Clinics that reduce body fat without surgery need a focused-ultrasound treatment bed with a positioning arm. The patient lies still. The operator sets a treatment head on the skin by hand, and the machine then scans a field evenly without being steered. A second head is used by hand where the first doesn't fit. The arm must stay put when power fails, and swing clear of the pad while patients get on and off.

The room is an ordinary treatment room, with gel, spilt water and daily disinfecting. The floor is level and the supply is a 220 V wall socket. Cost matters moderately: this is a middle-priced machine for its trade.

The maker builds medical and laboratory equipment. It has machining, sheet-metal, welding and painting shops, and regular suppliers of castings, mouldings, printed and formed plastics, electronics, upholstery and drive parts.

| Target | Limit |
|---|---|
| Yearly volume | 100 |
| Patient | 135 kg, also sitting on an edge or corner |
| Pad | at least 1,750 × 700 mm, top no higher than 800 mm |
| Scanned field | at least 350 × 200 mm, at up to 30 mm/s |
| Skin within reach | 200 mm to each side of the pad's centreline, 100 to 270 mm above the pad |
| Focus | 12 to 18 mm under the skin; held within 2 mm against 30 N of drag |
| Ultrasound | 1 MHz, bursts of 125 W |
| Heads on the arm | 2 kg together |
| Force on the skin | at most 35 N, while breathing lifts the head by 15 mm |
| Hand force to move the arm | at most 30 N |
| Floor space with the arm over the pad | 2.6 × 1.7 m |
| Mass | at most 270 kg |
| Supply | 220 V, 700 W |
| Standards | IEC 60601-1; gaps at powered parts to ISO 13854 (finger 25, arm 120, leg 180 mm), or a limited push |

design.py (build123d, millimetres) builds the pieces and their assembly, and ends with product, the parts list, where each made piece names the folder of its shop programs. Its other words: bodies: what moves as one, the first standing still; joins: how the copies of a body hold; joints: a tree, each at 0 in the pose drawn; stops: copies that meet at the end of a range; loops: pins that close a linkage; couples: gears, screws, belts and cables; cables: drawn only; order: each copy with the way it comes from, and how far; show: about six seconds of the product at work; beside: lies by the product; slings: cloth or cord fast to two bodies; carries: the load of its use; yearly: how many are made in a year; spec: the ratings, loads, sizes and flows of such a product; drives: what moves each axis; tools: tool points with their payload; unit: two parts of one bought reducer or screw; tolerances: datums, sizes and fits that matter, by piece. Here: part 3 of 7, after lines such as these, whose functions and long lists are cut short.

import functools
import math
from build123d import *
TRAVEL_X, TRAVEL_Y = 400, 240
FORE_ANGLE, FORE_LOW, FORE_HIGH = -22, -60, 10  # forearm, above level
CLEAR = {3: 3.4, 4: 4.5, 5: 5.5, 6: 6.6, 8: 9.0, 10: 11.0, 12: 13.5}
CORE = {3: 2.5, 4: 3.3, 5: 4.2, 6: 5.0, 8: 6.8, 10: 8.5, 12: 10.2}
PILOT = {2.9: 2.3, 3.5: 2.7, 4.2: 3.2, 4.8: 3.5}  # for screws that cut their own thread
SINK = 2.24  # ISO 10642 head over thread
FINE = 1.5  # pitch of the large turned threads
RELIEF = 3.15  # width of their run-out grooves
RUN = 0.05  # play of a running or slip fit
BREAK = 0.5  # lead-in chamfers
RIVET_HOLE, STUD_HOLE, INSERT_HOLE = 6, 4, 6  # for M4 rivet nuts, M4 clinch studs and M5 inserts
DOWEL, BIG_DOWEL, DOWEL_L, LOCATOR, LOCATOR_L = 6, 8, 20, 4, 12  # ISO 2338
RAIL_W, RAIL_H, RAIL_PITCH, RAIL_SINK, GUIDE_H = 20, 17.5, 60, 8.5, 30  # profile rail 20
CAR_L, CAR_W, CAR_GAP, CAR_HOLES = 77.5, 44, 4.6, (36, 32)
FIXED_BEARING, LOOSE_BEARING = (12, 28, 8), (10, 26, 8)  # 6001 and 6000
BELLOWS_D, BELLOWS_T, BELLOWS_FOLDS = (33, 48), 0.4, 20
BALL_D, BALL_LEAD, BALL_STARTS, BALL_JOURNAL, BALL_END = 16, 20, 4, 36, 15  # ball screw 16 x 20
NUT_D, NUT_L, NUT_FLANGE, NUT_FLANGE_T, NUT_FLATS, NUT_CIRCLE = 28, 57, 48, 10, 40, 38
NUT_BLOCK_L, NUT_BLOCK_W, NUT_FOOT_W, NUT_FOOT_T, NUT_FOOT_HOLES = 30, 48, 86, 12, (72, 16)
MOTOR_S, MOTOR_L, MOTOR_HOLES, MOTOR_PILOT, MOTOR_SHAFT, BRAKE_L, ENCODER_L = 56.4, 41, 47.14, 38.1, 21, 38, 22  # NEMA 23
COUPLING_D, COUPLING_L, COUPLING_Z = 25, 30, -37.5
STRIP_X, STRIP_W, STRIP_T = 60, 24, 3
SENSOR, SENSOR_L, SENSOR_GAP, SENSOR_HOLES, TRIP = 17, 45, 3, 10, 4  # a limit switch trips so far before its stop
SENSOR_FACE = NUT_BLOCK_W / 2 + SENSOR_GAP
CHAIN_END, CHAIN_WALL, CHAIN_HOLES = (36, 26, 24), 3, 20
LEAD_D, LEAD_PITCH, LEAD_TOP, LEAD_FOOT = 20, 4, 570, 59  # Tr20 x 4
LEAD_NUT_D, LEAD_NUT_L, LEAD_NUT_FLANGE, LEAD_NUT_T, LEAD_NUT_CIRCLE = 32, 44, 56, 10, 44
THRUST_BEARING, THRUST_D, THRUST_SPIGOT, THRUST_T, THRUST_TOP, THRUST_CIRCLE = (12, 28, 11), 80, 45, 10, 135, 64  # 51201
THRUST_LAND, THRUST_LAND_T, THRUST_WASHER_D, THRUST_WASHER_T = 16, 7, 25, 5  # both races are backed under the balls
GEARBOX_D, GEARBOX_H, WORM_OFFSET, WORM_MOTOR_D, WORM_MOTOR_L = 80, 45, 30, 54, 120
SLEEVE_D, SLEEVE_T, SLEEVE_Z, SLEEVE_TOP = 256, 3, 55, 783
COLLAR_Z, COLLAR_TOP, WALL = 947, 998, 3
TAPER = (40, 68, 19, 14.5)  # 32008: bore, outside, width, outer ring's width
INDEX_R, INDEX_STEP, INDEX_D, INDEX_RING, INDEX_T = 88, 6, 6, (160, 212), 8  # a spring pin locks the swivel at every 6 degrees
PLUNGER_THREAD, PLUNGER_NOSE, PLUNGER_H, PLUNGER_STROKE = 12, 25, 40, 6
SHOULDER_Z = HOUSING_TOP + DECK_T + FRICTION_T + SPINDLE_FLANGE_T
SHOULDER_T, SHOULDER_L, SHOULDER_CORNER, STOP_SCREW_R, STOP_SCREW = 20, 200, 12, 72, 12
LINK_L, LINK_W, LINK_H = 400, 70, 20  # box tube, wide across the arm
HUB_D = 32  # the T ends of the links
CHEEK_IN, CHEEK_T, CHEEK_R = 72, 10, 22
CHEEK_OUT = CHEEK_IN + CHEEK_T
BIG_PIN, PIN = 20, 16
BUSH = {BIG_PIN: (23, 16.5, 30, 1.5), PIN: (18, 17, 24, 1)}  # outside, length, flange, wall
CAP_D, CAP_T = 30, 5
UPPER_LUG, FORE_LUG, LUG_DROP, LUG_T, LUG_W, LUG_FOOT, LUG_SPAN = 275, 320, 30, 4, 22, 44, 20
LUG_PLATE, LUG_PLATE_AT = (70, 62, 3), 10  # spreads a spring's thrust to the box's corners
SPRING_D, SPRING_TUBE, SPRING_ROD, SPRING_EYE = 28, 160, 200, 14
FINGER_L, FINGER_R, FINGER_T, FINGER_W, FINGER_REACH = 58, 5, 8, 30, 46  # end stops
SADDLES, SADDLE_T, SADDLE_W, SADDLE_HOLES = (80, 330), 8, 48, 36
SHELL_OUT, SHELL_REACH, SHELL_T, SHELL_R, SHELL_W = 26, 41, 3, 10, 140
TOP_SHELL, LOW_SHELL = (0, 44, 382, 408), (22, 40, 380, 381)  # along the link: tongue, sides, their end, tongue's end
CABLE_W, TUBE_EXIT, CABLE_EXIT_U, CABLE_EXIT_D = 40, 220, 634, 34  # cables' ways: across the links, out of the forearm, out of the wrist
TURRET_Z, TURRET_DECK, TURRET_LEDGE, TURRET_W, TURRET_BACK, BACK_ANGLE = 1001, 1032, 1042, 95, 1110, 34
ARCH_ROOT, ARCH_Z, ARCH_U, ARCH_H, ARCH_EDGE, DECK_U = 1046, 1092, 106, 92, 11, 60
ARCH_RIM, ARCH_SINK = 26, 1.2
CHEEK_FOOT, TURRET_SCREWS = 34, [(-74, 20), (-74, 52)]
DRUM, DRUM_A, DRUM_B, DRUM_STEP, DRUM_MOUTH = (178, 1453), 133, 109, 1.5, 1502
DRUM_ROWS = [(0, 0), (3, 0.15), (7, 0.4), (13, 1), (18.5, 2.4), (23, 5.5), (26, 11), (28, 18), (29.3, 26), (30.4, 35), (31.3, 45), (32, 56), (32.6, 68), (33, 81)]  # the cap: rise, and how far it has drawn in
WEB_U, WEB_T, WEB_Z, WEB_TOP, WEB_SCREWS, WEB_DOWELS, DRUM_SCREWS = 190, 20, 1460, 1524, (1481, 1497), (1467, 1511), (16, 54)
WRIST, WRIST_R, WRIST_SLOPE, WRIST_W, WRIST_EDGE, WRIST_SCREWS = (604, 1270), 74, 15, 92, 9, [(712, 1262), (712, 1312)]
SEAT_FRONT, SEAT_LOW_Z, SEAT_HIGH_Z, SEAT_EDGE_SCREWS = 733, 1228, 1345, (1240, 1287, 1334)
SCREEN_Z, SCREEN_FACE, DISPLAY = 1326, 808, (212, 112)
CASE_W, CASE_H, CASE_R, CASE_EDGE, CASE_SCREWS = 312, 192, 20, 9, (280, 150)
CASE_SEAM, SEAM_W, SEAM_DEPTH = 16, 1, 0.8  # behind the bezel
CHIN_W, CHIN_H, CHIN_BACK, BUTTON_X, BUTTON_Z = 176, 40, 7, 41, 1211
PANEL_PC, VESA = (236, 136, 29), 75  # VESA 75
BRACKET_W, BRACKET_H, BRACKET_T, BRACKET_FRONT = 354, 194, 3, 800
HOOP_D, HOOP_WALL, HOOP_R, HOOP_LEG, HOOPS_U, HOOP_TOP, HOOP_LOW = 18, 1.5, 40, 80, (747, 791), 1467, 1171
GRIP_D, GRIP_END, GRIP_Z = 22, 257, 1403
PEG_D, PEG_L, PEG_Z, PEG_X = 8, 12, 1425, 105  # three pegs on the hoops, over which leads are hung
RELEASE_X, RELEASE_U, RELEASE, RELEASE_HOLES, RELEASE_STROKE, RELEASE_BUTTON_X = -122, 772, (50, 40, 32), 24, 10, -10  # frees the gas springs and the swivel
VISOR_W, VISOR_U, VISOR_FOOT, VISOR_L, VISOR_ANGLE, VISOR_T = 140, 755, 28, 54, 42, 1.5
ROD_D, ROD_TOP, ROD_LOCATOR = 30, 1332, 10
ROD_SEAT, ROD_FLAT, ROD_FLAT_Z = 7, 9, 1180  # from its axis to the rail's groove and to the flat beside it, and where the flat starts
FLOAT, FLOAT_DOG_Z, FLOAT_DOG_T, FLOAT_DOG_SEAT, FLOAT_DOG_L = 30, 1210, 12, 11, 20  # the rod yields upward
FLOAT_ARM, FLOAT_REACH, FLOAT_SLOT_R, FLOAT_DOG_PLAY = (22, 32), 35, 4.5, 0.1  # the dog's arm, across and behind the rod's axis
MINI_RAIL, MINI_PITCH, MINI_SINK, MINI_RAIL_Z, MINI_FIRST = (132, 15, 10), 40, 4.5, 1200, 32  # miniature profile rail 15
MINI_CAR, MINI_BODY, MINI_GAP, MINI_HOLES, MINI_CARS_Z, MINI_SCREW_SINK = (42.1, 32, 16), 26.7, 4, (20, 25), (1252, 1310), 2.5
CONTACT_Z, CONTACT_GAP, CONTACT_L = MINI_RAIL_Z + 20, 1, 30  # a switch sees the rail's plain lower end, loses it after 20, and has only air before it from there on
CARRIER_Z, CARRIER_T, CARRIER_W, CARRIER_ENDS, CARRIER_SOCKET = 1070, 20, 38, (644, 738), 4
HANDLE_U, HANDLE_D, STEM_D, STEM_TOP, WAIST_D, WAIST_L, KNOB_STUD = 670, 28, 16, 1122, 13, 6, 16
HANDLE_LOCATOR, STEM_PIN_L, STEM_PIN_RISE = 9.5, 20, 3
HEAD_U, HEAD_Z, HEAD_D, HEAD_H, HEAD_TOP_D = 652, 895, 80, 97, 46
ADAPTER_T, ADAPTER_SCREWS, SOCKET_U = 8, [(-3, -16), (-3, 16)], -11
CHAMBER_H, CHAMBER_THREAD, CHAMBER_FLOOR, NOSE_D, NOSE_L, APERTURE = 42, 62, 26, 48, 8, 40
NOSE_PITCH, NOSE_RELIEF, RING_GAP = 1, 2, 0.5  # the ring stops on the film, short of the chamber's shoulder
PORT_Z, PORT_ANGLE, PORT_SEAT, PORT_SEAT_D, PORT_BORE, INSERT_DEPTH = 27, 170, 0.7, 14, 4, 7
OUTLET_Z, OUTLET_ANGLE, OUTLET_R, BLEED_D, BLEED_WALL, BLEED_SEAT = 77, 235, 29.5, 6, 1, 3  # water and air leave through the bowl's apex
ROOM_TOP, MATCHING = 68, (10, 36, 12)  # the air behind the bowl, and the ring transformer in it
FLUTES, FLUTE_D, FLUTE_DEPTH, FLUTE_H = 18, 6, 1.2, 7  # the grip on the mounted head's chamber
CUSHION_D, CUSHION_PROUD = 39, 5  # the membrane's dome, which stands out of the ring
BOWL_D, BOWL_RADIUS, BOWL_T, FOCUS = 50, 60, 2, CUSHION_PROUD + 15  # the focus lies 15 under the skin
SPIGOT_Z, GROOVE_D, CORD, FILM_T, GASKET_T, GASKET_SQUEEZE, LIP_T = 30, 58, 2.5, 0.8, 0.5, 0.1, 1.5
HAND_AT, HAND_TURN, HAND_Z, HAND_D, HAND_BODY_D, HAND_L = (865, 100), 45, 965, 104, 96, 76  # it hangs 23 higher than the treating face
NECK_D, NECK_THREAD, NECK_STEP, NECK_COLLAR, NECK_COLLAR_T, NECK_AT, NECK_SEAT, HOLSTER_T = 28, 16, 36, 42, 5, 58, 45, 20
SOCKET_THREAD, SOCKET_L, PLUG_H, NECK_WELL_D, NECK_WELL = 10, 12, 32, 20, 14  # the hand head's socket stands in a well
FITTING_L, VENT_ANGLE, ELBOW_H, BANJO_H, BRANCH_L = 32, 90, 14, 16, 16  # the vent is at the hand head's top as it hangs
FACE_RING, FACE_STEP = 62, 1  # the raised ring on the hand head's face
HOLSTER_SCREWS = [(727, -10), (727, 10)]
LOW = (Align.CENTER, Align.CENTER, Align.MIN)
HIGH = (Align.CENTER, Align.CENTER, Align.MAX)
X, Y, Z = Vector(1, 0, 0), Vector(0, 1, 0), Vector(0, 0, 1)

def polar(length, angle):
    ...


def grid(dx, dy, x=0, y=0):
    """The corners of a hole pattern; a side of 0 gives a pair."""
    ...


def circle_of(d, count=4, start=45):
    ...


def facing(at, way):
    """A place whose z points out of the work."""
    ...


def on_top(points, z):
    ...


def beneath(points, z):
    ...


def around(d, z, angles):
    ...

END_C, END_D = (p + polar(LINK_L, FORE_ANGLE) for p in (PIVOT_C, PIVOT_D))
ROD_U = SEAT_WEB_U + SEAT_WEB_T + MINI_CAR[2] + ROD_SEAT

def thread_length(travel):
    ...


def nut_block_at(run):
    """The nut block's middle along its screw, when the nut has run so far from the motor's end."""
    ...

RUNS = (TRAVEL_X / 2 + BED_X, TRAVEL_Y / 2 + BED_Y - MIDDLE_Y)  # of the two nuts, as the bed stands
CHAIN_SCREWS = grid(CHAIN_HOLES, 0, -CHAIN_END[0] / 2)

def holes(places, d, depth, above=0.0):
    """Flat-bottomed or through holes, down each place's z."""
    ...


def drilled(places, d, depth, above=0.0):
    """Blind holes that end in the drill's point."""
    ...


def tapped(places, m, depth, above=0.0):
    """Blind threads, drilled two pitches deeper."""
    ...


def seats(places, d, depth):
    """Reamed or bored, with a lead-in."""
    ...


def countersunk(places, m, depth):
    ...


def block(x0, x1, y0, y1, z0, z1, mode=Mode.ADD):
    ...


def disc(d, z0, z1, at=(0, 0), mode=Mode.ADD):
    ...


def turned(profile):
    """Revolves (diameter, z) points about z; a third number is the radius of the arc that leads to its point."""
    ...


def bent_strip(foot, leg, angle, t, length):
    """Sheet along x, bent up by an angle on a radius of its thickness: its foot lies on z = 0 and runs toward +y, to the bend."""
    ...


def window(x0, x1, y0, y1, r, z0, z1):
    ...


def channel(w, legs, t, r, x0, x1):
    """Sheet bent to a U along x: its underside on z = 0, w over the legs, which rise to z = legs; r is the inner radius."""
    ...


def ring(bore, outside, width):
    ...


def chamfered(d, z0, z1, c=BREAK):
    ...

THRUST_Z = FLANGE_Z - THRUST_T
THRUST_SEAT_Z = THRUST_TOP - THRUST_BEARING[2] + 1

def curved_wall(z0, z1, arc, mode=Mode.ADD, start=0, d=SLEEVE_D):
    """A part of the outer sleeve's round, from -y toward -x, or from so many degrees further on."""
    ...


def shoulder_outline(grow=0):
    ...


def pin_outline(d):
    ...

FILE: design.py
def pivot_pin(d):
    with BuildPart() as pin:
        turned([(0, -CHEEK_OUT), *pin_outline(d), (0, CHEEK_OUT)])
        tapped([Pos(0, 0, CHEEK_OUT), *beneath([(0, 0)], -CHEEK_OUT)], 6, 14)
    return pin.part


def make_shoulder_pin():
    return pivot_pin(BIG_PIN)


def make_pivot_pin():
    return pivot_pin(PIN)


CAP_OUTLINE = [(CAP_D, 0), (CAP_D, CAP_T - 1), (CAP_D - 2, CAP_T)]


def make_pin_cap():
    with BuildPart() as cap:
        turned([(0, 0), *CAP_OUTLINE, (0, CAP_T)])
        countersunk([Pos(0, 0, CAP_T)], 6, CAP_T)
    return cap.part


SPACER_L = CHEEK_IN - SPRING_EYE / 2 - 0.5


def make_spring_spacer():
    return ring(PIN + 1, PIN + 4, SPACER_L)


LUG_ROOT = LINK_H / 2 + LUG_PLATE[2]


def make_lug_plate():
    with BuildPart() as plate:
        with BuildSketch():
            RectangleRounded(*LUG_PLATE[:2], 5)
        extrude(amount=LUG_PLATE[2])
    return plate.part


def make_spring_lug():
    """Its eye is the origin; two hang under a top link."""
    with BuildPart() as lug:
        with BuildSketch():
            Circle(LUG_W / 2)
            Polygon((-LUG_W / 2, 0), (LUG_W / 2, 0), (LUG_FOOT - LUG_W / 2, LUG_DROP - LUG_ROOT), (-LUG_W / 2, LUG_DROP - LUG_ROOT), align=None)
        extrude(amount=LUG_T)
        holes([Pos(0, 0, LUG_T)], 8.3, LUG_T)
    return lug.part


def make_stop_finger():
    with BuildPart() as finger:
        with BuildSketch():
            Polygon((0, -12), (FINGER_L - 22, -9), (FINGER_L, -FINGER_R), (FINGER_L, FINGER_R), (FINGER_L - 22, 9), (0, 12), align=None)
            with Locations((FINGER_L, 0)):
                Circle(FINGER_R)
            Circle(HUB_D / 2, mode=Mode.SUBTRACT)
        extrude(amount=FINGER_T)
    return finger.part


SADDLE_H = SHELL_OUT - SHELL_T


def make_shell_saddle():
    """Sits across a link tube, which lies on the z axis, and carries the shell."""
    with BuildPart() as saddle:
        block(-SADDLE_W / 2, SADDLE_W / 2, LINK_H / 2, SADDLE_H, 0, SADDLE_T)
        tapped([facing((s * SADDLE_HOLES / 2, SADDLE_H, SADDLE_T / 2), Y) for s in (-1, 1)], 4, 9)
    return saddle.part


def make_cable_plate():
    """Along the forearm's top link, slotted for cable ties."""
    length = SADDLES[1] - SADDLES[0] - SADDLE_T - 4
    with BuildPart() as plate:
        with BuildSketch():
            RectangleRounded(length, 2 * CABLE_W + 28, 3)
            with GridLocations(76, 1, 3, 1):
                SlotOverall(44, 10, mode=Mode.SUBTRACT)
            with GridLocations(38, 2 * CABLE_W, 6, 2):
                Circle(3, mode=Mode.SUBTRACT)
        extrude(amount=1.5)
    return plate.part


# ---------------------------------------------------------------- Arm covers
def link_shell(w, stations):
    """A channel along x, its back on z = 0, with tongues that run on under the joint covers."""
    first, start, end, last = stations
    with BuildPart() as shell:
        channel(w, SHELL_OUT + SHELL_REACH, SHELL_T, SHELL_R, start, end)
        tongue = w / 2 - SHELL_T - SHELL_R - 2
        block(first, last, -tongue, tongue, 0, SHELL_T)
        holes(on_top([(x, s * SADDLE_HOLES / 2) for x in SADDLES for s in (-1, 1)], SHELL_T), CLEAR[4], SHELL_T)
    return shell


LOW_SHELL_W = SHELL_W - 2 * SHELL_T - 3


def make_top_shell():
    return link_shell(SHELL_W, TOP_SHELL).part


def make_upper_low_shell():
    return link_shell(LOW_SHELL_W, LOW_SHELL).part


def make_forearm_low_shell():
    """The heads' tubes leave by its slot."""
    with BuildPart() as shell:
        add(make_upper_low_shell())
        window(TUBE_EXIT - 40, TUBE_EXIT + 40, -CABLE_W - 7, 7 - CABLE_W, 5, 0, SHELL_T)
    return shell.part


def turret_body(inset):
    """The near half, with y up: a round base, an arched cheek, and the ledge between them."""
    r = SLEEVE_D / 2 - inset
    with BuildPart() as body:
        with BuildSketch(Plane.XY.offset(CHEEK_IN + inset)):
            with Locations((0, ARCH_Z)):
                Ellipse(ARCH_U - inset, ARCH_H - inset)
                Rectangle(2 * (ARCH_U - inset), ARCH_Z - TURRET_Z, align=(Align.CENTER, Align.MAX))
        extrude(amount=TURRET_W - CHEEK_IN - 2 * inset)
        fillet([e for e in body.edges().group_by(Axis.Z)[-1] if e.center().Y > TURRET_Z + 1], ARCH_EDGE - inset)
        block(-r - 1, r + 1, TURRET_Z, TURRET_DECK - inset, 0, r + 1)
        with BuildSketch(Plane.YZ):
            Polygon((TURRET_Z, TURRET_W - 15), (TURRET_LEDGE + 3 - inset, TURRET_W - 15), (TURRET_LEDGE - 6 - inset, r + 1), (TURRET_Z, r + 1), align=None)
        extrude(amount=r + 1, both=True)
        with Locations(facing((0, TURRET_Z, 0), Y)):
            Cylinder(r, 2 * ARCH_H + 20, align=LOW, mode=Mode.INTERSECT)
    return body.part


def turret_shell(keep):
    """The hollow half, above or below the arch's root; the cheek passes its inner wall."""
    with BuildPart() as shell:
        add(turret_body(0))
        add(turret_body(WALL), mode=Mode.SUBTRACT)
        block(-DECK_U, DECK_U, TURRET_Z, TURRET_DECK, 0, CHEEK_IN, Mode.SUBTRACT)
        holes([facing((-INDEX_R, TURRET_DECK, 0), Y)], PLUNGER_THREAD + 6, WALL)
        with BuildSketch(Plane.XY.offset(TURRET_W)):  # the sunk face inside the arch's rim
            with Locations((0, ARCH_Z)):
                Ellipse(ARCH_U - ARCH_RIM, ARCH_H - ARCH_RIM)
                Rectangle(2 * (ARCH_U - ARCH_RIM), ARCH_Z - ARCH_ROOT, align=(Align.CENTER, Align.MAX))
            with Locations((0, ARCH_ROOT)):
                Rectangle(2 * ARCH_U, ARCH_H, align=(Align.CENTER, Align.MAX), mode=Mode.SUBTRACT)
        extrude(amount=-ARCH_SINK, mode=Mode.SUBTRACT)
        with BuildSketch(Plane.XY.offset(CHEEK_IN - 1)):
            add(shoulder_outline(1.5))
            mirror(about=Plane.YZ)
        extrude(amount=TURRET_W - WALL - CHEEK_IN, dir=Z, mode=Mode.SUBTRACT)
        split(bisect_by=Plane((0, ARCH_ROOT, 0), z_dir=Y), keep=keep)
    return shell.part


@functools.cache
def make_turret_near():
    with BuildPart() as turret:
        add(turret_shell(Keep.BOTTOM))
        screws = [facing((u, TURRET_DECK, w), Y) for u, w in TURRET_SCREWS]
        with Locations(*screws, facing((-TURRET_SCREWS[1][0], TURRET_DECK, TURRET_SCREWS[1][1]), Y)):
            Cylinder(6, TURRET_DECK - SHOULDER_Z - SHOULDER_T, align=HIGH)
        holes(screws, CLEAR[4], TURRET_DECK - TURRET_Z)
    return turret.part


def make_turret_far():
    with BuildPart() as turret:
        add(mirror(make_turret_near(), Plane.XY, mode=Mode.PRIVATE))
    return turret.part


def make_turret_arch():
    return turret_shell(Keep.TOP)


def make_turret_back():
    """A curved screen behind the link"""
    with BuildPart() as back:
        curved_wall(TURRET_DECK, TURRET_BACK, BACK_ANGLE)
    return back.part


def drum_crown(inset, rows=DRUM_ROWS, ruled=False):
    """The crowned oval at the elbow's side, lofted through rings that draw in toward its middle."""
    points = [Vector(draw, height) for height, draw in rows]
    inward = [X, *[(b - a).normalized().cross(Z) for a, b in zip(points, points[2:])], -Y]
    with BuildPart() as crown:
        for point, way in zip(points, inward):
            draw, height, _ = point + inset * way
            with BuildSketch(Plane.XY.offset(height)):
                Ellipse(DRUM_A - draw, DRUM_B - draw)
        loft(ruled=ruled)
    return crown.part


def make_drum_cap():
    with BuildPart() as cap:
        add(drum_crown(0))
        add(drum_crown(WALL), mode=Mode.SUBTRACT)
    return cap.part


@functools.cache
def make_drum_near():
    """Half of the band over the elbow, with a tongue that is glued into the cap."""
    with BuildPart() as drum:
        for step, z0, z1 in ((DRUM_STEP, 0, CHEEK_IN - 0.15), (WALL + 0.5, CHEEK_IN - WALL, CHEEK_IN + 6)):
            with BuildSketch(Plane.XY.offset(z0)):
                with Locations(DRUM):
                    Ellipse(DRUM_A - step, DRUM_B - step)
                    Ellipse(DRUM_A - step - WALL, DRUM_B - step - WALL, mode=Mode.SUBTRACT)
                with Locations((DRUM[0], DRUM_MOUTH)):
                    Rectangle(2 * DRUM_A, DRUM_B, align=(Align.CENTER, Align.MIN), mode=Mode.INTERSECT)
            extrude(amount=z1 - z0)
        screws = [facing((WEB_U, WEB_TOP, w), Y) for w in DRUM_SCREWS]
        with Locations(*screws):
            Cylinder(7, DRUM[1] + DRUM_B - DRUM_STEP - WEB_TOP - 2, align=LOW)
        holes(screws, CLEAR[4], 1, DRUM_B)
        holes([p * Pos(0, 0, 6) for p in screws], 8.5, 0, DRUM_B)
    return drum.part


def make_drum_far():
    with BuildPart() as drum:
        add(mirror(make_drum_near(), Plane.XY, mode=Mode.PRIVATE))
    return drum.part


def wrist_body(inset):
    r, centre = WRIST_R - inset, Vector(WRIST)
    top = centre + polar(r, 90 + WRIST_SLOPE)
    front = top + polar((SEAT_FRONT - top.X) / math.cos(math.radians(WRIST_SLOPE)), WRIST_SLOPE)
    with BuildPart() as body:
        with BuildSketch():
            with BuildLine():
                Polyline(centre - r * Y, (SEAT_FRONT, centre.Y - r), front, top)
                ThreePointArc(top, centre - r * X, centre - r * Y)
            make_face()
        extrude(amount=WRIST_W - inset, dir=Z)
        fillet([e for e in body.edges().group_by(Axis.Z)[-1] if e.center().X < SEAT_FRONT - 1], WRIST_EDGE - inset)
    return body.part


@functools.cache
def make_wrist_near():
    """Open to the rear for the forearm, and below for the carrier rod and the cables."""
    floor = WRIST[1] - WRIST_R
    with BuildPart() as wrist:
        add(wrist_body(0))
        add(wrist_body(WALL), mode=Mode.SUBTRACT)
        with BuildSketch():
            lip = END_C + polar(SHELL_OUT + 6, 90 + FORE_LOW)
            Polygon((WRIST[0] - 2 * WRIST_R, floor), (WRIST[0] - 12, floor), (WRIST[0] - 12, floor + 5), (lip.X, floor + 5), lip, lip + polar(100, 180 + FORE_LOW), (WRIST[0] - 2 * WRIST_R, lip.Y + 90), align=None)
        extrude(amount=CHEEK_IN, dir=Z, mode=Mode.SUBTRACT)
        holes([facing((ROD_U, floor + WALL, 0), Y)], ROD_D + 2, WALL)
        holes([facing((CABLE_EXIT_U, floor + WALL, 0), Y)], CABLE_EXIT_D, WALL)
        for at in WRIST_SCREWS:
            disc(12, CHEEK_OUT, WRIST_W - 1, at)
        holes(on_top(WRIST_SCREWS, WRIST_W), CLEAR[4], WRIST_W - CHEEK_OUT)
        holes(on_top(WRIST_SCREWS, WRIST_W), 8.5, 4)
    return wrist.part


def make_wrist_far():
    with BuildPart() as wrist:
        add(mirror(make_wrist_near(), Plane.XY, mode=Mode.PRIVATE))
    return wrist.part


# ---------------------------------------------------------------- Console: x along the bed, y up from the screen's middle, z forward of the seat
CASE_D = SCREEN_FACE - SEAT_FRONT
SEAT_SCREWS = [(s * (CHEEK_IN + CHEEK_T / 2), z - SCREEN_Z) for z in SEAT_EDGE_SCREWS for s in (-1, 1)]
BUTTONS = [(s * BUTTON_X, BUTTON_Z - SCREEN_Z) for s in (-1, 1)]
RELEASE_SCREWS = grid(RELEASE_HOLES, 0, RELEASE_X, RELEASE_U - SEAT_FRONT)
VISOR_SCREWS = [(s * 45, VISOR_U + 11 - SEAT_FRONT) for s in (-1, 1)]


def make_console_bracket():
    """The hoops and grips are welded to its sides. Here x is up and y runs along the bed."""
    with BuildPart() as bracket:
        channel(BRACKET_W, BRACKET_FRONT - SEAT_FRONT, BRACKET_T, BRACKET_T, -BRACKET_H / 2, BRACKET_H / 2)
        holes(on_top([(y, x) for x, y in SEAT_SCREWS], BRACKET_T), CLEAR[5], BRACKET_T)
        holes(on_top(grid(VESA, VESA), BRACKET_T), CLEAR[4], BRACKET_T)
        holes(on_top(grid(*CASE_SCREWS[::-1]), BRACKET_T), 4, BRACKET_T)
        window(-88, -56, -60, 60, 8, 0, BRACKET_T)
    return bracket.part


HOOP_X = BRACKET_W / 2 + HOOP_D / 2


def make_hoop():
    """Its bar lies on the x axis, and its legs point to -y."""
    with BuildPart() as hoop:
        with BuildLine() as path:
            FilletPolyline((-HOOP_X, -HOOP_LEG), (-HOOP_X, 0), (HOOP_X, 0), (HOOP_X, -HOOP_LEG), radius=HOOP_R)
        with BuildSketch(Plane((-HOOP_X, -HOOP_LEG), z_dir=Y)):
            Circle(HOOP_D / 2)
            Circle(HOOP_D / 2 - HOOP_WALL, mode=Mode.SUBTRACT)
        sweep(path=path.line)
    return hoop.part

GRIP_L = GRIP_END - BRACKET_W / 2
GRIP_OUTLINE = [(GRIP_D, 0), (GRIP_D, GRIP_L - 5), (GRIP_D - 10, GRIP_L, 5)]


def make_grip():
    with BuildPart() as grip:
        turned([(0, 0), *GRIP_OUTLINE, (0, GRIP_L)])
        drilled(beneath([(0, 0)], 0), 16, GRIP_L - 16)
    return grip.part


PEG_OUTLINE = [(PEG_D, 0), (PEG_D, PEG_L - BREAK), (PEG_D - 2 * BREAK, PEG_L)]


def make_hoop_peg():
    with BuildPart() as peg:
        turned([(0, 0), *PEG_OUTLINE, (0, PEG_L)])
        tapped([Pos(0, 0, PEG_L)], 4, 7)
    return peg.part


def case_body(inset):
    with BuildPart() as body:
        with BuildSketch(Plane.XY.offset(BRACKET_T)):
            RectangleRounded(CASE_W - 2 * inset, CASE_H - 2 * inset, CASE_R - inset)
        extrude(amount=CASE_D - BRACKET_T - inset)
        fillet(body.edges().group_by(Axis.Z)[-1], CASE_EDGE - inset)
        with BuildSketch(Plane.XY.offset(BRACKET_T + inset)):
            with Locations((0, -CASE_H / 2 - CHIN_H / 2 + 10)):
                RectangleRounded(CHIN_W - 2 * inset, CHIN_H + 20 - 2 * inset, 10 - inset)
        extrude(amount=CASE_D - BRACKET_T - CHIN_BACK - 2 * inset)
    return body.part


def make_screen_case():
    """Open at the back; the chin under the display carries the stop and start buttons."""
    with BuildPart() as case:
        add(case_body(0))
        add(case_body(WALL), mode=Mode.SUBTRACT)
        with BuildSketch(Plane.XY.offset(CASE_D - WALL)):
            Rectangle(*DISPLAY)
        extrude(amount=WALL, taper=-30, mode=Mode.SUBTRACT)
        with BuildSketch(Plane.XY.offset(CASE_D - CASE_SEAM)):
            RectangleRounded(CASE_W, CASE_H, CASE_R)
            RectangleRounded(CASE_W - 2 * SEAM_DEPTH, CASE_H - 2 * SEAM_DEPTH, CASE_R - SEAM_DEPTH, mode=Mode.SUBTRACT)
            Rectangle(CHIN_W, CASE_H, align=(Align.CENTER, Align.MAX), mode=Mode.SUBTRACT)
        extrude(amount=SEAM_W, mode=Mode.SUBTRACT)
        for at in grid(*CASE_SCREWS):
            disc(10, BRACKET_T, CASE_D - 1, at)
        holes(beneath(grid(*CASE_SCREWS), BRACKET_T), PILOT[3.5], 14)
        holes(on_top(BUTTONS, CASE_D - CHIN_BACK), 16.4, WALL)  # panel holes of 16 mm buttons
        bosses = [facing((x, s * CASE_H / 2, z), s * Y) for s, screws in ((1, VISOR_SCREWS), (-1, RELEASE_SCREWS)) for x, z in screws]
        with Locations(*[p * Pos(0, 0, -1) for p in bosses]):
            Cylinder(4.5, 10, align=HIGH)
        holes(bosses, PILOT[3.5], 11)
        holes([facing((RELEASE_X, -CASE_H / 2, RELEASE_U - SEAT_FRONT), -Y)], 14, WALL)  # the Bowden cables
    return case.part


def make_visor():
    """Shades the display: y points forward, z up from the case's top."""
    with BuildPart() as visor:
        bent_strip(VISOR_FOOT, VISOR_L, VISOR_ANGLE, VISOR_T, VISOR_W)
        holes(on_top([(x, z + SEAT_FRONT - VISOR_U) for x, z in VISOR_SCREWS], VISOR_T), 4, VISOR_T)
    return visor.part


# ---------------------------------------------------------------- Carrier: x is u, z the height
ROD_Z = CARRIER_Z + CARRIER_T - CARRIER_SOCKET
ROD_OUTLINE = chamfered(ROD_D, ROD_Z, ROD_TOP)
MINI_RAIL_HOLES = [MINI_FIRST + k * MINI_PITCH for k in range(3)]
GROOVE_W, GROOVE_START, GROOVE_R = MINI_RAIL[1] + RUN, MINI_RAIL_Z - 10, 6.5
FLOAT_DOG_MID = FLOAT_DOG_Z + FLOAT_DOG_T / 2


def make_carrier_rod():
    """It hangs on a rail, so the head lies on the skin with no more than its own and the carrier's weight, about 30 N. Grooves take the rail's side load and the dog's."""
    with BuildPart() as rod:
        turned([(0, ROD_Z), *ROD_OUTLINE, (0, ROD_TOP)])
        block(-ROD_D, -ROD_FLAT, -ROD_D, ROD_D, ROD_FLAT_Z, ROD_TOP, Mode.SUBTRACT)
        with BuildSketch(Plane.YZ.offset(-ROD_SEAT)):
            with Locations((0, GROOVE_START)):
                RectangleRounded(GROOVE_W, MINI_RAIL[0] + 20, GROOVE_R, align=(Align.CENTER, Align.MIN))
        extrude(amount=ROD_SEAT - ROD_FLAT, mode=Mode.SUBTRACT)
        block(-ROD_D, ROD_D, -ROD_D, -FLOAT_DOG_SEAT, FLOAT_DOG_Z, FLOAT_DOG_Z + FLOAT_DOG_T + FLOAT_DOG_PLAY, Mode.SUBTRACT)
        tapped([facing((-ROD_SEAT, 0, MINI_RAIL_Z + z), -X) for z in MINI_RAIL_HOLES], 3, 8)
        tapped([facing((0, -FLOAT_DOG_SEAT, FLOAT_DOG_MID), -Y)], 6, 16)
        tapped(beneath([(0, 0)], ROD_Z), 10, 23)
        drilled(beneath([(0, ROD_LOCATOR)], ROD_Z), LOCATOR, LOCATOR_L / 2 + 2)
    return rod.part


def make_float_dog():
    """About the rod's axis; its arm passes beside the carriages into the seat web's slot."""
    with BuildPart() as dog:
        block(-FLOAT_DOG_L / 2, FLOAT_DOG_L / 2, -FLOAT_ARM[1], -FLOAT_DOG_SEAT, 0, FLOAT_DOG_T)
        block(-FLOAT_REACH, 0, -FLOAT_ARM[1], -FLOAT_ARM[0], 0, FLOAT_DOG_T)
        fillet(dog.edges().filter_by(Axis.Z).sort_by_distance((-FLOAT_DOG_L / 2, -FLOAT_ARM[0], FLOAT_DOG_T / 2))[0], 3)
        holes([facing((0, -FLOAT_ARM[1], FLOAT_DOG_T / 2), -Y)], CLEAR[6], FLOAT_ARM[1])
    return dog.part


STEM_NOTCH = (HANDLE_U + STEM_D / 2 - STEM_PIN_L - 3, HANDLE_U, -LOCATOR / 2 - RUN, LOCATOR / 2 + RUN)
STEM_NOTCH_R, STEM_NOTCH_H = 1.6, STEM_PIN_RISE + LOCATOR / 2 + 1


def make_head_carrier():
    """Pinned to the foot of the rod; its notch clocks the head's stem, and its knob's tip clamps it."""
    with BuildPart() as carrier:
        with BuildSketch():
            with Locations((sum(CARRIER_ENDS) / 2, 0)):
                RectangleRounded(CARRIER_ENDS[1] - CARRIER_ENDS[0], CARRIER_W, 4)
        extrude(amount=CARRIER_T)
        seats(beneath([(HANDLE_U, 0)], 0), STEM_D, CARRIER_T)
        seats([Pos(ROD_U, 0, CARRIER_T)], ROD_D + 0.1, CARRIER_SOCKET)
        holes([Pos(ROD_U, 0, CARRIER_T)], CLEAR[10], CARRIER_T)
        holes([facing((HANDLE_U, CARRIER_W / 2, CARRIER_T / 2), Y)], 5, CARRIER_W / 2)
        holes(beneath([(ROD_U, ROD_LOCATOR)], 0), LOCATOR, CARRIER_T)
        window(*STEM_NOTCH, STEM_NOTCH_R, 0, STEM_NOTCH_H)
        tapped(beneath(HOLSTER_SCREWS, 0), 5, 11)
    return carrier.part


def make_holster():
    """A deep cup, in which the hand head hangs by its collar and can't tip: the neck passes its mouth only when lifted by the cup's depth."""
    u, w = HAND_AT
    with BuildPart() as holster:
        with BuildSketch():
            with Locations((HOLSTER_SCREWS[0][0], 0)):
                RectangleRounded(22, CARRIER_W, 4)
            SlotCenterPoint(((HOLSTER_SCREWS[0][0] + u) / 2, -w / 2), (u, -w), 16)
            with Locations((u, -w)):
                Circle(NECK_STEP / 2 + 8)
                Circle(NECK_STEP / 2 + 0.3, mode=Mode.SUBTRACT)
                Rectangle(NECK_STEP, NECK_D + 1, align=(Align.MIN, Align.CENTER), mode=Mode.SUBTRACT)
        extrude(amount=HOLSTER_T)
        holes(on_top(HOLSTER_SCREWS, HOLSTER_T), CLEAR[5], HOLSTER_T)
    return holster.part


# ---------------------------------------------------------------- Heads: z from the ring's face
HANDLE_Z = HEAD_Z + HEAD_H + ADAPTER_T
HANDLE_OUTLINE = [(HANDLE_D, HANDLE_Z), (HANDLE_D, CARRIER_Z - 2), (HANDLE_D - 4, CARRIER_Z), (STEM_D - RUN, CARRIER_Z), (STEM_D - RUN, STEM_TOP - 1), (STEM_D - 2, STEM_TOP)]


WAIST_Z = CARRIER_Z + (CARRIER_T - WAIST_L) / 2


def make_head_handle():
    """The knob bears in the stem's waist, so the head can't drop while the knob is a turn loose."""
    with BuildPart() as handle:
        turned([(0, HANDLE_Z), *HANDLE_OUTLINE, (0, STEM_TOP)])
        with Locations((0, 0, WAIST_Z)):
            add(ring(WAIST_D, STEM_D + 2, WAIST_L), mode=Mode.SUBTRACT)
        tapped(beneath([(0, 0)], HANDLE_Z), 6, 14)
        drilled(beneath([(HANDLE_LOCATOR, 0)], HANDLE_Z), LOCATOR, LOCATOR_L / 2 + 2)
        holes([facing((-STEM_D / 2, 0, CARRIER_Z + STEM_PIN_RISE), -X)], LOCATOR, STEM_D)
    return handle.part


def make_head_adapter():
    with BuildPart() as adapter:
        with BuildSketch():
            Circle(HEAD_TOP_D / 2)
            with Locations((HANDLE_U - HEAD_U, 0)):
                Circle(HANDLE_D / 2)
        extrude(amount=ADAPTER_T)
        holes(on_top(ADAPTER_SCREWS, ADAPTER_T), CLEAR[4], ADAPTER_T)
        holes([Pos(SOCKET_U, 0, ADAPTER_T)], 13, ADAPTER_T)
        countersunk(beneath([(HANDLE_U - HEAD_U, 0)], 0), 6, ADAPTER_T)
        holes([Pos(HANDLE_U - HEAD_U + HANDLE_LOCATOR, 0, ADAPTER_T)], LOCATOR, ADAPTER_T)
    return adapter.part


BOWL_Z = math.sqrt((BOWL_RADIUS + BOWL_T) ** 2 - (BOWL_D / 2) ** 2) - FOCUS  # the rim's back, where it is bonded
GROOVE_Z = CHAMBER_H - RELIEF
SPIGOT = [(CHAMBER_THREAD - 3, SPIGOT_Z), (CHAMBER_THREAD, SPIGOT_Z + FINE), (CHAMBER_THREAD, CHAMBER_H)]
BOWL_SEAT = [(BOWL_D - 4, BOWL_Z), (BOWL_D + 0.2, BOWL_Z), (BOWL_D + 0.2, SPIGOT_Z)]
HEAD_DOME = [(HEAD_D - 4, CHAMBER_H), (HEAD_D - 4, CHAMBER_H + 6), (HEAD_TOP_D, HEAD_H, 88)]
HEAD_ROOM = [(0, ROOM_TOP), (BOWL_D - 4, ROOM_TOP)]
BLEED_HOLE = BLEED_D + 0.1
BLEED_Z = BOWL_RADIUS - FOCUS
OUTLET = around(2 * OUTLET_R, OUTLET_Z, [OUTLET_ANGLE])


def seal_groove():
    """The run-out of the chamber's thread holds the O-ring."""
    with Locations((0, 0, GROOVE_Z)):
        add(ring(GROOVE_D, CHAMBER_THREAD + 2, RELIEF), mode=Mode.SUBTRACT)


def make_head_body():
    """Air lies behind the bowl, so that it sends forward only. The socket's hole takes the slack of its leads."""
    with BuildPart() as body:
        turned([*SPIGOT, *HEAD_DOME, (0, HEAD_H), *HEAD_ROOM, *BOWL_SEAT])
        seal_groove()
        tapped(on_top(ADAPTER_SCREWS, HEAD_H), 4, 9)
        holes([Pos(SOCKET_U, 0, HEAD_H)], SOCKET_THREAD, HEAD_H - ROOM_TOP)
        holes(beneath([(0, 0)], ROOM_TOP), BLEED_HOLE, OUTLET_Z + BLEED_SEAT - ROOM_TOP)
        holes(OUTLET, PORT_SEAT_D, 0, 10)
        holes(OUTLET, 5, 6)
        holes(OUTLET, CORE[5], OUTLET_R)
    return body.part


def make_bleed_tube():
    """From the bowl's apex, the highest point of the water while the head looks down, to the outlet: the flow carries the bubbles off to the tank."""
    return ring(BLEED_D - 2 * BLEED_WALL, BLEED_D, ROOM_TOP + BLEED_SEAT - BLEED_Z)


SEAL_BORE = CHAMBER_THREAD + 0.2  # squeezes the O-ring by a sixth
CHAMBER_BORE = [(SEAL_BORE + 2 * BREAK, CHAMBER_H), (SEAL_BORE, CHAMBER_H - BREAK), (SEAL_BORE, GROOVE_Z - 1), (CHAMBER_THREAD, GROOVE_Z - 1),
                (CHAMBER_THREAD, CHAMBER_FLOOR - 3), (54, CHAMBER_FLOOR - 3), (APERTURE, NOSE_L + 2)]
NOSE_Z = LIP_T + FILM_T + GASKET_T - GASKET_SQUEEZE
NOSE_TOP = NOSE_L + 2
NOSE = [(NOSE_D - 1.4, NOSE_Z), (NOSE_D, NOSE_Z + 0.7), (NOSE_D, NOSE_TOP)]
CHAMBER_OUTLINE = [*NOSE, (NOSE_D + 6, NOSE_TOP), (HEAD_D, CHAMBER_FLOOR - 6), (HEAD_D, CHAMBER_H)]


def ports(d, *angles):
    """Ways through a chamber's wall, each on a spot face."""
    return around(d - 2 * PORT_SEAT, PORT_Z, angles)


def water_chamber(outline, d, *angles):
    with BuildPart() as chamber:
        turned([*outline, *CHAMBER_BORE, (APERTURE, NOSE_Z)])
        with Locations((0, 0, NOSE_TOP - NOSE_RELIEF)):
            add(ring(NOSE_D - 1.6, NOSE_D + 2, NOSE_RELIEF), mode=Mode.SUBTRACT)
        holes(ports(d, *angles), PORT_SEAT_D, 0, 1)
        holes(ports(d, *angles), INSERT_HOLE, INSERT_DEPTH)
        holes(ports(d, *angles), PORT_BORE, (d - CHAMBER_THREAD) / 2 + 1)
    return chamber.part


FLUTE_CIRCLE = circle_of(HEAD_D + FLUTE_D - 2 * FLUTE_DEPTH, FLUTES, 0)


def make_coupling_chamber():
    with BuildPart() as chamber:
        add(water_chamber(CHAMBER_OUTLINE, HEAD_D, PORT_ANGLE))
        holes(on_top(FLUTE_CIRCLE, CHAMBER_H), FLUTE_D, FLUTE_H)
    return chamber.part


RING_H = NOSE_TOP - RING_GAP
RING_OUTLINE = [(NOSE_D + 2, 0), (NOSE_D + 6, 2, 2), (NOSE_D + 6, RING_H)]
RING_BORE = [(NOSE_D, RING_H), (NOSE_D, LIP_T), (APERTURE, LIP_T), (APERTURE, 0)]


def make_membrane_ring():
    """Screwed on the nose by hand, it clamps the film and squeezes the seal by a fifth."""
    with BuildPart() as rim:
        turned(RING_OUTLINE + RING_BORE)
    return rim.part


FILM_D, CUSHION_H = NOSE_D - 1.4, LIP_T + CUSHION_PROUD
CUSHION_R = ((CUSHION_D / 2) ** 2 + CUSHION_H**2) / (2 * CUSHION_H)


def cushion(inset):
    """The membrane's outside, dome up, with the water's side of its flange on z = 0; with inset, the room inside it."""
    with BuildPart() as body:
        with Locations((0, 0, FILM_T + CUSHION_H - CUSHION_R)):
            Sphere(CUSHION_R - inset)
        split(bisect_by=Plane.XY)
        if not inset:
            disc(FILM_D, 0, FILM_T)
    return body.part


def make_membrane():
    """A formed cushion of soft polyethylene: it meets the skin with its middle first and presses the air out through the gel, and it keeps its shape when the pump stops."""
    with BuildPart() as film:
        add(cushion(0))
        add(cushion(FILM_T), mode=Mode.SUBTRACT)
    return film.part


def make_membrane_seal():
    return ring(APERTURE, FILM_D, GASKET_T)


HAND_RING_OUTLINE = [(FACE_RING, 0), (FACE_RING + 2 * FACE_STEP, FACE_STEP), (HAND_D - 34, FACE_STEP), (HAND_D - 4, RING_H - 3.5, 26), (HAND_D - 4, RING_H)]
HAND_OUTLINE = [*NOSE, (HAND_D - 4, NOSE_TOP), (HAND_D, 18, 18), (HAND_D, CHAMBER_H)]


def make_hand_chamber():
    """While the head hangs or works on its side, the air leaves by the vent at its top."""
    return water_chamber(HAND_OUTLINE, HAND_D, PORT_ANGLE, VENT_ANGLE)


def make_hand_ring():
    """The hand head's face, which holds its film in the same way."""
    with BuildPart() as rim:
        turned(HAND_RING_OUTLINE + RING_BORE)
    return rim.part


HAND_BACK = [(HAND_BODY_D, CHAMBER_H), (HAND_BODY_D, HAND_L - 6), (HAND_BODY_D - 12, HAND_L, 6)]


def make_hand_body():
    """The neck screws in from +y, and takes the socket's leads to the transformer; the water leaves at its back."""
    with BuildPart() as body:
        turned([*SPIGOT, *HAND_BACK, (0, HAND_L), *HEAD_ROOM, *BOWL_SEAT])
        seal_groove()
        holes(beneath([(0, 0)], ROOM_TOP), BLEED_HOLE, BLEED_SEAT)
        holes([Pos(0, 0, HAND_L)], 5, HAND_L - ROOM_TOP)
        neck = [facing((0, NECK_SEAT, NECK_AT), Y)]
        holes(neck, NECK_THREAD, NECK_SEAT - 18, 4)
        holes(neck, NECK_D + 2, 0, 4)
    return body.part


NECK_TOP = CARRIER_Z - HAND_Z
NECK_END = NECK_TOP + NECK_COLLAR_T
NECK_OUTLINE = [(NECK_THREAD - 3, NECK_SEAT - 14), (NECK_THREAD, NECK_SEAT - 14 + FINE), (NECK_THREAD, NECK_SEAT), (NECK_D, NECK_SEAT), (NECK_D, NECK_TOP - HOLSTER_T),
                (NECK_STEP, NECK_TOP - HOLSTER_T), (NECK_STEP, NECK_TOP), (NECK_COLLAR, NECK_TOP), (NECK_COLLAR, NECK_END)]
NECK_BORE, NECK_SOCKET_Z = CORE[SOCKET_THREAD], NECK_END - NECK_WELL


def make_hand_neck():
    """The coaxial cable plugs into its top."""
    with BuildPart() as neck:
        turned([*NECK_OUTLINE, (NECK_BORE, NECK_END), (NECK_BORE, NECK_SEAT - 14)])
        holes([Pos(0, 0, NECK_END)], NECK_WELL_D, NECK_WELL)
        holes([Pos(0, 0, NECK_SOCKET_Z)], SOCKET_THREAD, SOCKET_L + 2)
        with Locations((0, 0, NECK_SEAT - RELIEF)):
            add(ring(NECK_THREAD - 2.4, NECK_THREAD + 2, RELIEF), mode=Mode.SUBTRACT)
    return neck.part


# ---------------------------------------------------------------- Standard fasteners: the head bears on z = 0
KEY = {3: 2.5, 4: 3, 5: 4, 6: 5, 8: 6, 10: 8, 12: 10}
SMALL_KEY = {3: 2, 4: 2.5, 5: 3, 6: 4, 8: 5}


def shank(m, length):
    return [(0, -length), (m * 0.8, -length), (m, m * 0.1 - length)]


def hexagon(across, z0, z1, mode=Mode.ADD):
    with BuildSketch(Plane.XY.offset(z0)) as six:
        RegularPolygon(across / 2, 6, major_radius=False)
    extrude(six.sketch, z1 - z0, mode=mode)


@functools.cache
def make_cap_screw(m, length):  # ISO 4762
    head = {3: 5.5, 4: 7, 5: 8.5, 6: 10, 8: 13, 10: 16, 12: 18}[m]
    with BuildPart() as screw:
        turned([*shank(m, length), (m, 0), (head, 0), (head, m), (0, m)])
        hexagon(KEY[m], m * 0.45, m, Mode.SUBTRACT)
    return screw.part


@functools.cache
def make_button_screw(m, length):  # ISO 7380
    head, high = {3: 5.7, 4: 7.6, 5: 9.5, 6: 10.5, 8: 14}[m], 0.55 * m
    with BuildPart() as screw:
        turned([*shank(m, length), (m, 0), (head, 0), (head, 0.15 * high), (0.85 * m, high, m), (0, high)])
        hexagon(SMALL_KEY[m], high * 0.3, high, Mode.SUBTRACT)
    return screw.part


@functools.cache
def make_sunk_screw(m, length):  # ISO 10642, its top on z = 0
    with BuildPart() as screw:
        turned([*shank(m, length), (m, (1 - SINK) * m / 2), (SINK * m, 0), (0, 0)])
        hexagon(SMALL_KEY[m], -0.4 * m, 0, Mode.SUBTRACT)
    return screw.part


@functools.cache
def make_tapping_screw(d, length):
    head, high = 1.89 * d, 0.8 * d
    with BuildPart() as screw:
        turned([(0, -length), (0.2 * d, -length), (d, 0.8 * d - length), (d, 0), (head, 0), (head, high / 2), (head - high, high, high), (0, high)])
        for w, l in ((0.2, 0.9), (0.9, 0.2)):
            block(-w * d / 2, w * d / 2, -l * d / 2, l * d / 2, high / 2, high, Mode.SUBTRACT)
    return screw.part


@functools.cache
def make_nut(bore, across, high):
    with BuildPart() as nut:
        hexagon(across, 0, high)
        disc(bore, 0, high, mode=Mode.SUBTRACT)
    return nut.part


def make_locknut():  # ISO 7040 M6
    with BuildPart() as nut:
        hexagon(10, 0, 5.2)
        turned([(0, 5.2), (9.4, 5.2), (8, 7), (0, 7)])
        disc(6, 0, 7, mode=Mode.SUBTRACT)
    return nut.part


def make_flange_nut():
    with BuildPart() as nut:
        hexagon(7, 0, 4.6)
        turned([(0, 0), (10, 0), (10, 0.8), (7, 1.5), (0, 1.5)])
        disc(4, 0, 4.6, mode=Mode.SUBTRACT)
    return nut.part


@functools.cache
def make_dowel(d, length):  # ISO 2338
    with BuildPart() as dowel:
        turned([(0, 0), *chamfered(d, 0, length, d / 10), (0, length)])
    return dowel.part


def make_stud(m, length):
    with BuildPart() as stud:
        turned([(0, 0), (m, 0), (m, length - 0.12 * m), (0.78 * m, length), (0, length)])
    return stud.part


def make_shoulder_screw():  # ISO 7379, 8 x 20, M6
    with BuildPart() as screw:
        turned([*shank(6, LUG_SPAN + 11), (6, -LUG_SPAN), (7.97, -LUG_SPAN), (7.97, 0), (13, 0), (13, 5.5), (0, 5.5)])
        hexagon(4, 2, 5.5, Mode.SUBTRACT)
    return screw.part


def make_rivet_nut():
    """M4, as set, without the collar that folds behind the wall"""
    with BuildPart() as nut:
        turned([(4, -9), (RIVET_HOLE - 0.8, -9), (RIVET_HOLE, -8.6), (RIVET_HOLE, -BREAK), (RIVET_HOLE + 2 * BREAK, 0), (4.7, 0), (4.7, -4.5), (4, -4.5)])
    return nut.part


def make_insert():  # M5 x 6
    with BuildPart() as insert:
        turned([(5, -6), (INSERT_HOLE, -6), (INSERT_HOLE, 0), (5, 0)])
    return insert.part


def make_circlip():  # DIN 471, 10 x 1
    with BuildPart() as clip:
        with BuildSketch():
            with Locations((0, 0.4)):
                Circle(6.2)
            with Locations((0, -5.5)):
                RectangleRounded(8.4, 5, 1)
            Circle(4.8, mode=Mode.SUBTRACT)
            Rectangle(2.4, 10, align=(Align.CENTER, Align.MAX), mode=Mode.SUBTRACT)
            with Locations(*grid(5.4, 0, 0, -6)):
                Circle(0.75, mode=Mode.SUBTRACT)
        extrude(amount=1)
    return clip.part


# ---------------------------------------------------------------- Bought bearings, guides and drives
def make_inner_ring(bore, outside, width):
    return ring(bore, bore + 0.32 * (outside - bore), width)


def make_outer_ring(bore, outside, width):
    return ring(bore + 0.32 * (outside - bore) + 0.1, outside, width)


@functools.cache
def make_flanged_bush(bore):
    outside, length, flange, wall = BUSH[bore]
    with BuildPart() as bush:
        turned([(bore, wall - length), (outside - 0.5, wall - length), (outside, wall - length + 0.6), (outside, 0), (flange, 0), (flange, wall), (bore, wall)])
    return bush.part


def make_taper_cup():
    _, outside, _, width = TAPER
    with BuildPart() as cup:
        turned([(outside - 11, 0), (outside, 0), (outside, width), (outside - 4, width)])
    return cup.part


def make_taper_cone():
    bore, outside, width, cup = TAPER
    with BuildPart() as cone:
        turned([(bore, 0), (outside - 20, 0), (outside - 10.6, 1), (outside - 4.1, cup), (outside - 16, cup + 1), (outside - 16, width), (bore, width)])
    return cone.part


def make_bearing_nut():  # KM 8, M40 x 1.5
    with BuildPart() as nut:
        turned([(40, 0), (58, 0), (58, 7), (50, 9), (40, 9)])
        with PolarLocations(29, 4):
            Box(5, 6, 30, mode=Mode.SUBTRACT)
    return nut.part


def rail_section(play, width=RAIL_W, h=RAIL_H, narrowest=14.6):
    w, waist = width / 2 + play, narrowest / 2 + play
    with BuildSketch(Plane.YZ) as section:
        Polygon((0, -play), (w, -play), (w, h * 0.45), (waist, h * 0.58), (waist, h * 0.68), (w, h * 0.8), (w, h + play), (0, h + play), align=None)
        mirror(about=Plane.YZ)
    return section.sketch


def make_rail(length, screws):
    with BuildPart() as rail:
        extrude(rail_section(0), length / 2, both=True)
        holes(on_top([(x, 0) for x in screws], RAIL_H), 6, RAIL_H)
        holes(on_top([(x, 0) for x in screws], RAIL_H), 9.5, RAIL_SINK)
    return rail.part


@functools.cache
def make_carriage():
    with BuildPart() as carriage:
        block(-25.25, 25.25, -CAR_W / 2, CAR_W / 2, CAR_GAP, GUIDE_H)
        block(-CAR_L / 2, CAR_L / 2, 0.7 - CAR_W / 2, CAR_W / 2 - 0.7, CAR_GAP, GUIDE_H - 1.3)
        extrude(rail_section(0.1), CAR_L, both=True, mode=Mode.SUBTRACT)
        holes(on_top(grid(*CAR_HOLES), GUIDE_H), 5, 6)
    return carriage.part


def make_mini_rail():
    """Along x from its plain end."""
    length, width, high = MINI_RAIL
    with BuildPart() as rail:
        extrude(rail_section(0, width, high, 12.6), length, dir=X)
        holes(on_top([(x, 0) for x in MINI_RAIL_HOLES], high), 3.5, high)
        holes(on_top([(x, 0) for x in MINI_RAIL_HOLES], high), 6, MINI_SINK)
    return rail.part


def make_mini_carriage():
    length, width, high = MINI_CAR
    with BuildPart() as carriage:
        block(-MINI_BODY / 2, MINI_BODY / 2, -width / 2, width / 2, MINI_GAP, high)
        block(-length / 2, length / 2, 0.5 - width / 2, width / 2 - 0.5, MINI_GAP, high - 0.6)
        extrude(rail_section(0.1, *MINI_RAIL[1:], 12.6), length, both=True, mode=Mode.SUBTRACT)
        holes(on_top(grid(*MINI_HOLES), high), 3, 4)
    return carriage.part


@functools.cache
def make_chain_end():
    """The chain starts at x = 0; cables are tied to the comb at its other end."""
    length, width, high = CHAIN_END
    with BuildPart() as link:
        block(-length, 0, -width / 2, width / 2, 0, high)
        block(-length, 0, CHAIN_WALL - width / 2, width / 2 - CHAIN_WALL, CHAIN_WALL, high, Mode.SUBTRACT)
        for y in (-7, 7):
            block(-length, 5 - length, y - 1.5, y + 1.5, 0, CHAIN_WALL, Mode.SUBTRACT)
        holes(on_top(CHAIN_SCREWS, CHAIN_WALL), CLEAR[4], CHAIN_WALL)
    return link.part


def make_ball_screw(travel):
    length, journal = thread_length(travel), FIXED_BEARING[0]
    end = LOOSE_BEARING[0]
    with BuildPart() as screw:
        turned([(0, -BALL_JOURNAL - BALL_END), (end, -BALL_JOURNAL - BALL_END), (end, -BALL_JOURNAL), (journal, -BALL_JOURNAL), (journal, 0), (BALL_D, 0),
                (BALL_D, length - 1), (BALL_D - 2, length), (end, length), (end, length + 11), (0, length + 11)])
        with Locations((0, 0, length + LOOSE_BEARING[2])):
            add(ring(end - 0.4, end + 2, 1.1), mode=Mode.SUBTRACT)  # for the circlip
    return screw.part


@functools.cache
def make_ball_nut():
    """Its flange's seat is z = 0."""
    with BuildPart() as nut:
        disc(NUT_FLANGE, -NUT_FLANGE_T, 0)
        Box(NUT_FLANGE, NUT_FLATS, NUT_L, mode=Mode.INTERSECT)
        disc(NUT_D, 0, NUT_L - NUT_FLANGE_T)
        disc(BALL_D, -NUT_FLANGE_T, NUT_L, mode=Mode.SUBTRACT)
        holes(on_top(circle_of(NUT_CIRCLE), 0), CLEAR[5], NUT_FLANGE_T)
        holes(beneath(circle_of(NUT_CIRCLE), -NUT_FLANGE_T), 9.5, 5.5)
    return nut.part


BELLOWS_L = thread_length(TRAVEL_Y) - nut_block_at(RUNS[1]) - NUT_BLOCK_L / 2  # from the nut block to the end block, as the bed stands


def make_bellows():
    """Covers the crosswise screw where it stands out of the pedestal; cloth, which the limit switches don't see."""
    inside, outside = BELLOWS_D
    fold = (BELLOWS_L - 2 * BELLOWS_T) / BELLOWS_FOLDS
    crests = [(inside + 2 * BELLOWS_T if k % 2 else outside, BELLOWS_T + k * fold / 2) for k in range(2 * BELLOWS_FOLDS + 1)]
    with BuildPart() as bellows:
        turned([(inside, 0), (outside, 0), *crests, (outside, BELLOWS_L), (inside, BELLOWS_L)])
    return bellows.part


@functools.cache
def make_screw_lock_nut():
    with BuildPart() as nut:
        hexagon(19, -14, -7)
        disc(16, -7, 0)
        disc(12, -14, 0, mode=Mode.SUBTRACT)
        disc(12.1, -6, 0, mode=Mode.SUBTRACT)
    return nut.part


COUPLING_SCREWS = [facing((8.5, 3.5, z), Y) for z in (-5.5, 5.5 - COUPLING_L)]


@functools.cache
def make_coupling():
    """Each hub is slit, and a screw draws it shut."""
    with BuildPart() as coupling:
        turned([(8, -COUPLING_L), (COUPLING_D, -COUPLING_L), (COUPLING_D, 0), (10, 0), (10, -COUPLING_L / 2), (8, -COUPLING_L / 2)])
        for z in (-12, -15, -18):
            with Locations((0, 0, z - 0.4)):
                add(ring(14, COUPLING_D + 1, 0.8), mode=Mode.SUBTRACT)
        for z0, z1 in ((-12, 0), (-COUPLING_L, -18)):
            block(0, COUPLING_D, -0.5, 0.5, z0, z1, Mode.SUBTRACT)
        holes(COUPLING_SCREWS, 3, COUPLING_D)
        holes(COUPLING_SCREWS, CLEAR[3], 3.5)
        holes(COUPLING_SCREWS, 6, 0, COUPLING_D)
    return coupling.part


@functools.cache
def make_stepper():
    """Flange on z = 0; brake and encoder are at its back."""
    half = MOTOR_S / 2
    with BuildPart() as motor:
        block(-half, half, -half, half, -MOTOR_L, 0)
        chamfer(motor.edges().filter_by(Axis.Z), 2)
        for x, y in grid(MOTOR_HOLES, MOTOR_HOLES):
            block(x - math.copysign(4.8, x), 2 * x, y - math.copysign(4.8, y), 2 * y, -MOTOR_L, -5, Mode.SUBTRACT)
        disc(MOTOR_PILOT, 0, 1.6)
        disc(54, -MOTOR_L - BRAKE_L, -MOTOR_L)
        disc(44, -MOTOR_L - BRAKE_L - ENCODER_L, -MOTOR_L - BRAKE_L)
        holes(on_top(grid(MOTOR_HOLES, MOTOR_HOLES), 0), 5.1, 5)
        holes([Pos(0, 0, 1.6)], 8.1, 41.6)
    return motor.part


@functools.cache
def make_stepper_shaft():
    with BuildPart() as shaft:
        disc(8, -39.95, MOTOR_SHAFT)
        block(-4, 4, 3.5, 4, MOTOR_SHAFT - 15, MOTOR_SHAFT, Mode.SUBTRACT)
    return shaft.part


@functools.cache
def make_sensor():
    """The case of both inductive switches: the bed's senses from its -x end, the lift's from its top near that end."""
    with BuildPart() as sensor:
        block(SENSOR_FACE - STRIP_X, SENSOR_FACE - STRIP_X + SENSOR_L, -SENSOR / 2, SENSOR / 2, 0, SENSOR)
        holes(on_top(grid(SENSOR_HOLES, 0), SENSOR), 3.2, SENSOR)
    return sensor.part


def make_contact_switch():
    """A threaded barrel that senses from its end on z = 0."""
    with BuildPart() as switch:
        turned([(0, -CONTACT_L), *chamfered(8, -CONTACT_L, 0), (0, 0)])
    return switch.part


LEAD_START = THRUST_SEAT_Z + THRUST_BEARING[2] + THRUST_WASHER_T


def make_lead_screw():
    """Its journal is 3.5 under the thread's root, which leaves a whole shoulder."""
    with BuildPart() as screw:
        turned([(0, LEAD_FOOT), (THRUST_BEARING[0], LEAD_FOOT), (THRUST_BEARING[0], LEAD_START), (LEAD_D, LEAD_START), (LEAD_D, LEAD_TOP - 2), (LEAD_D - 4, LEAD_TOP), (0, LEAD_TOP)])
        block(5, 6, -6, 6, LEAD_FOOT, THRUST_Z, Mode.SUBTRACT)
        holes(beneath([(0, 0)], LEAD_FOOT), 6, 14)
    return screw.part


def make_lead_nut():
    with BuildPart() as nut:
        turned([(LEAD_D, -LEAD_NUT_T), (LEAD_NUT_FLANGE, -LEAD_NUT_T), (LEAD_NUT_FLANGE, 0), (LEAD_NUT_D, 0), (LEAD_NUT_D, LEAD_NUT_L - LEAD_NUT_T), (LEAD_D, LEAD_NUT_L - LEAD_NUT_T)])
        holes(on_top(circle_of(LEAD_NUT_CIRCLE), 0), CLEAR[5], LEAD_NUT_T)
    return nut.part


GEARBOX_Z = THRUST_Z - GEARBOX_H
WORM_Z = GEARBOX_Z + GEARBOX_H / 2


def make_gear_motor():
    """Worm gearbox, and the motor's can toward the pedestal."""
    with BuildPart() as motor:
        disc(GEARBOX_D, GEARBOX_Z, THRUST_Z)
        with Locations(facing((WORM_OFFSET, 25, WORM_Z), -Y)):
            Cylinder(17, 75, align=LOW)
        with Locations(facing((WORM_OFFSET, -50, WORM_Z), -Y)):
            Cylinder(WORM_MOTOR_D / 2, WORM_MOTOR_L, align=LOW)
        disc(24.1, GEARBOX_Z, THRUST_Z, mode=Mode.SUBTRACT)
        disc(45, WORM_Z - 7.05, WORM_Z + 7.05, mode=Mode.SUBTRACT)
        holes(on_top(circle_of(THRUST_CIRCLE), THRUST_Z), CLEAR[6], GEARBOX_H)
    return motor.part


def make_worm_wheel():
    with BuildPart() as wheel:
        disc(24, LEAD_FOOT, THRUST_Z)
        disc(44, WORM_Z - 7, WORM_Z + 7)
        disc(12.02, LEAD_FOOT, THRUST_Z, mode=Mode.SUBTRACT)
        block(5.02, 7, -4, 4, LEAD_FOOT, THRUST_Z)
    return wheel.part


@functools.cache
def make_spring_rod():
    """Eye, release head and rod, along x from the anchor pin."""
    with BuildPart() as rod:
        disc(PIN + 8, -SPRING_EYE / 2, SPRING_EYE / 2)
        block(0, 38, -8, 8, -SPRING_EYE / 2, SPRING_EYE / 2)
        with Locations(facing((38, 0, 0), X)):
            Cylinder(5, SPRING_ROD - 38, align=LOW)
        disc(PIN + RUN, -SPRING_EYE, SPRING_EYE, mode=Mode.SUBTRACT)
    return rod.part
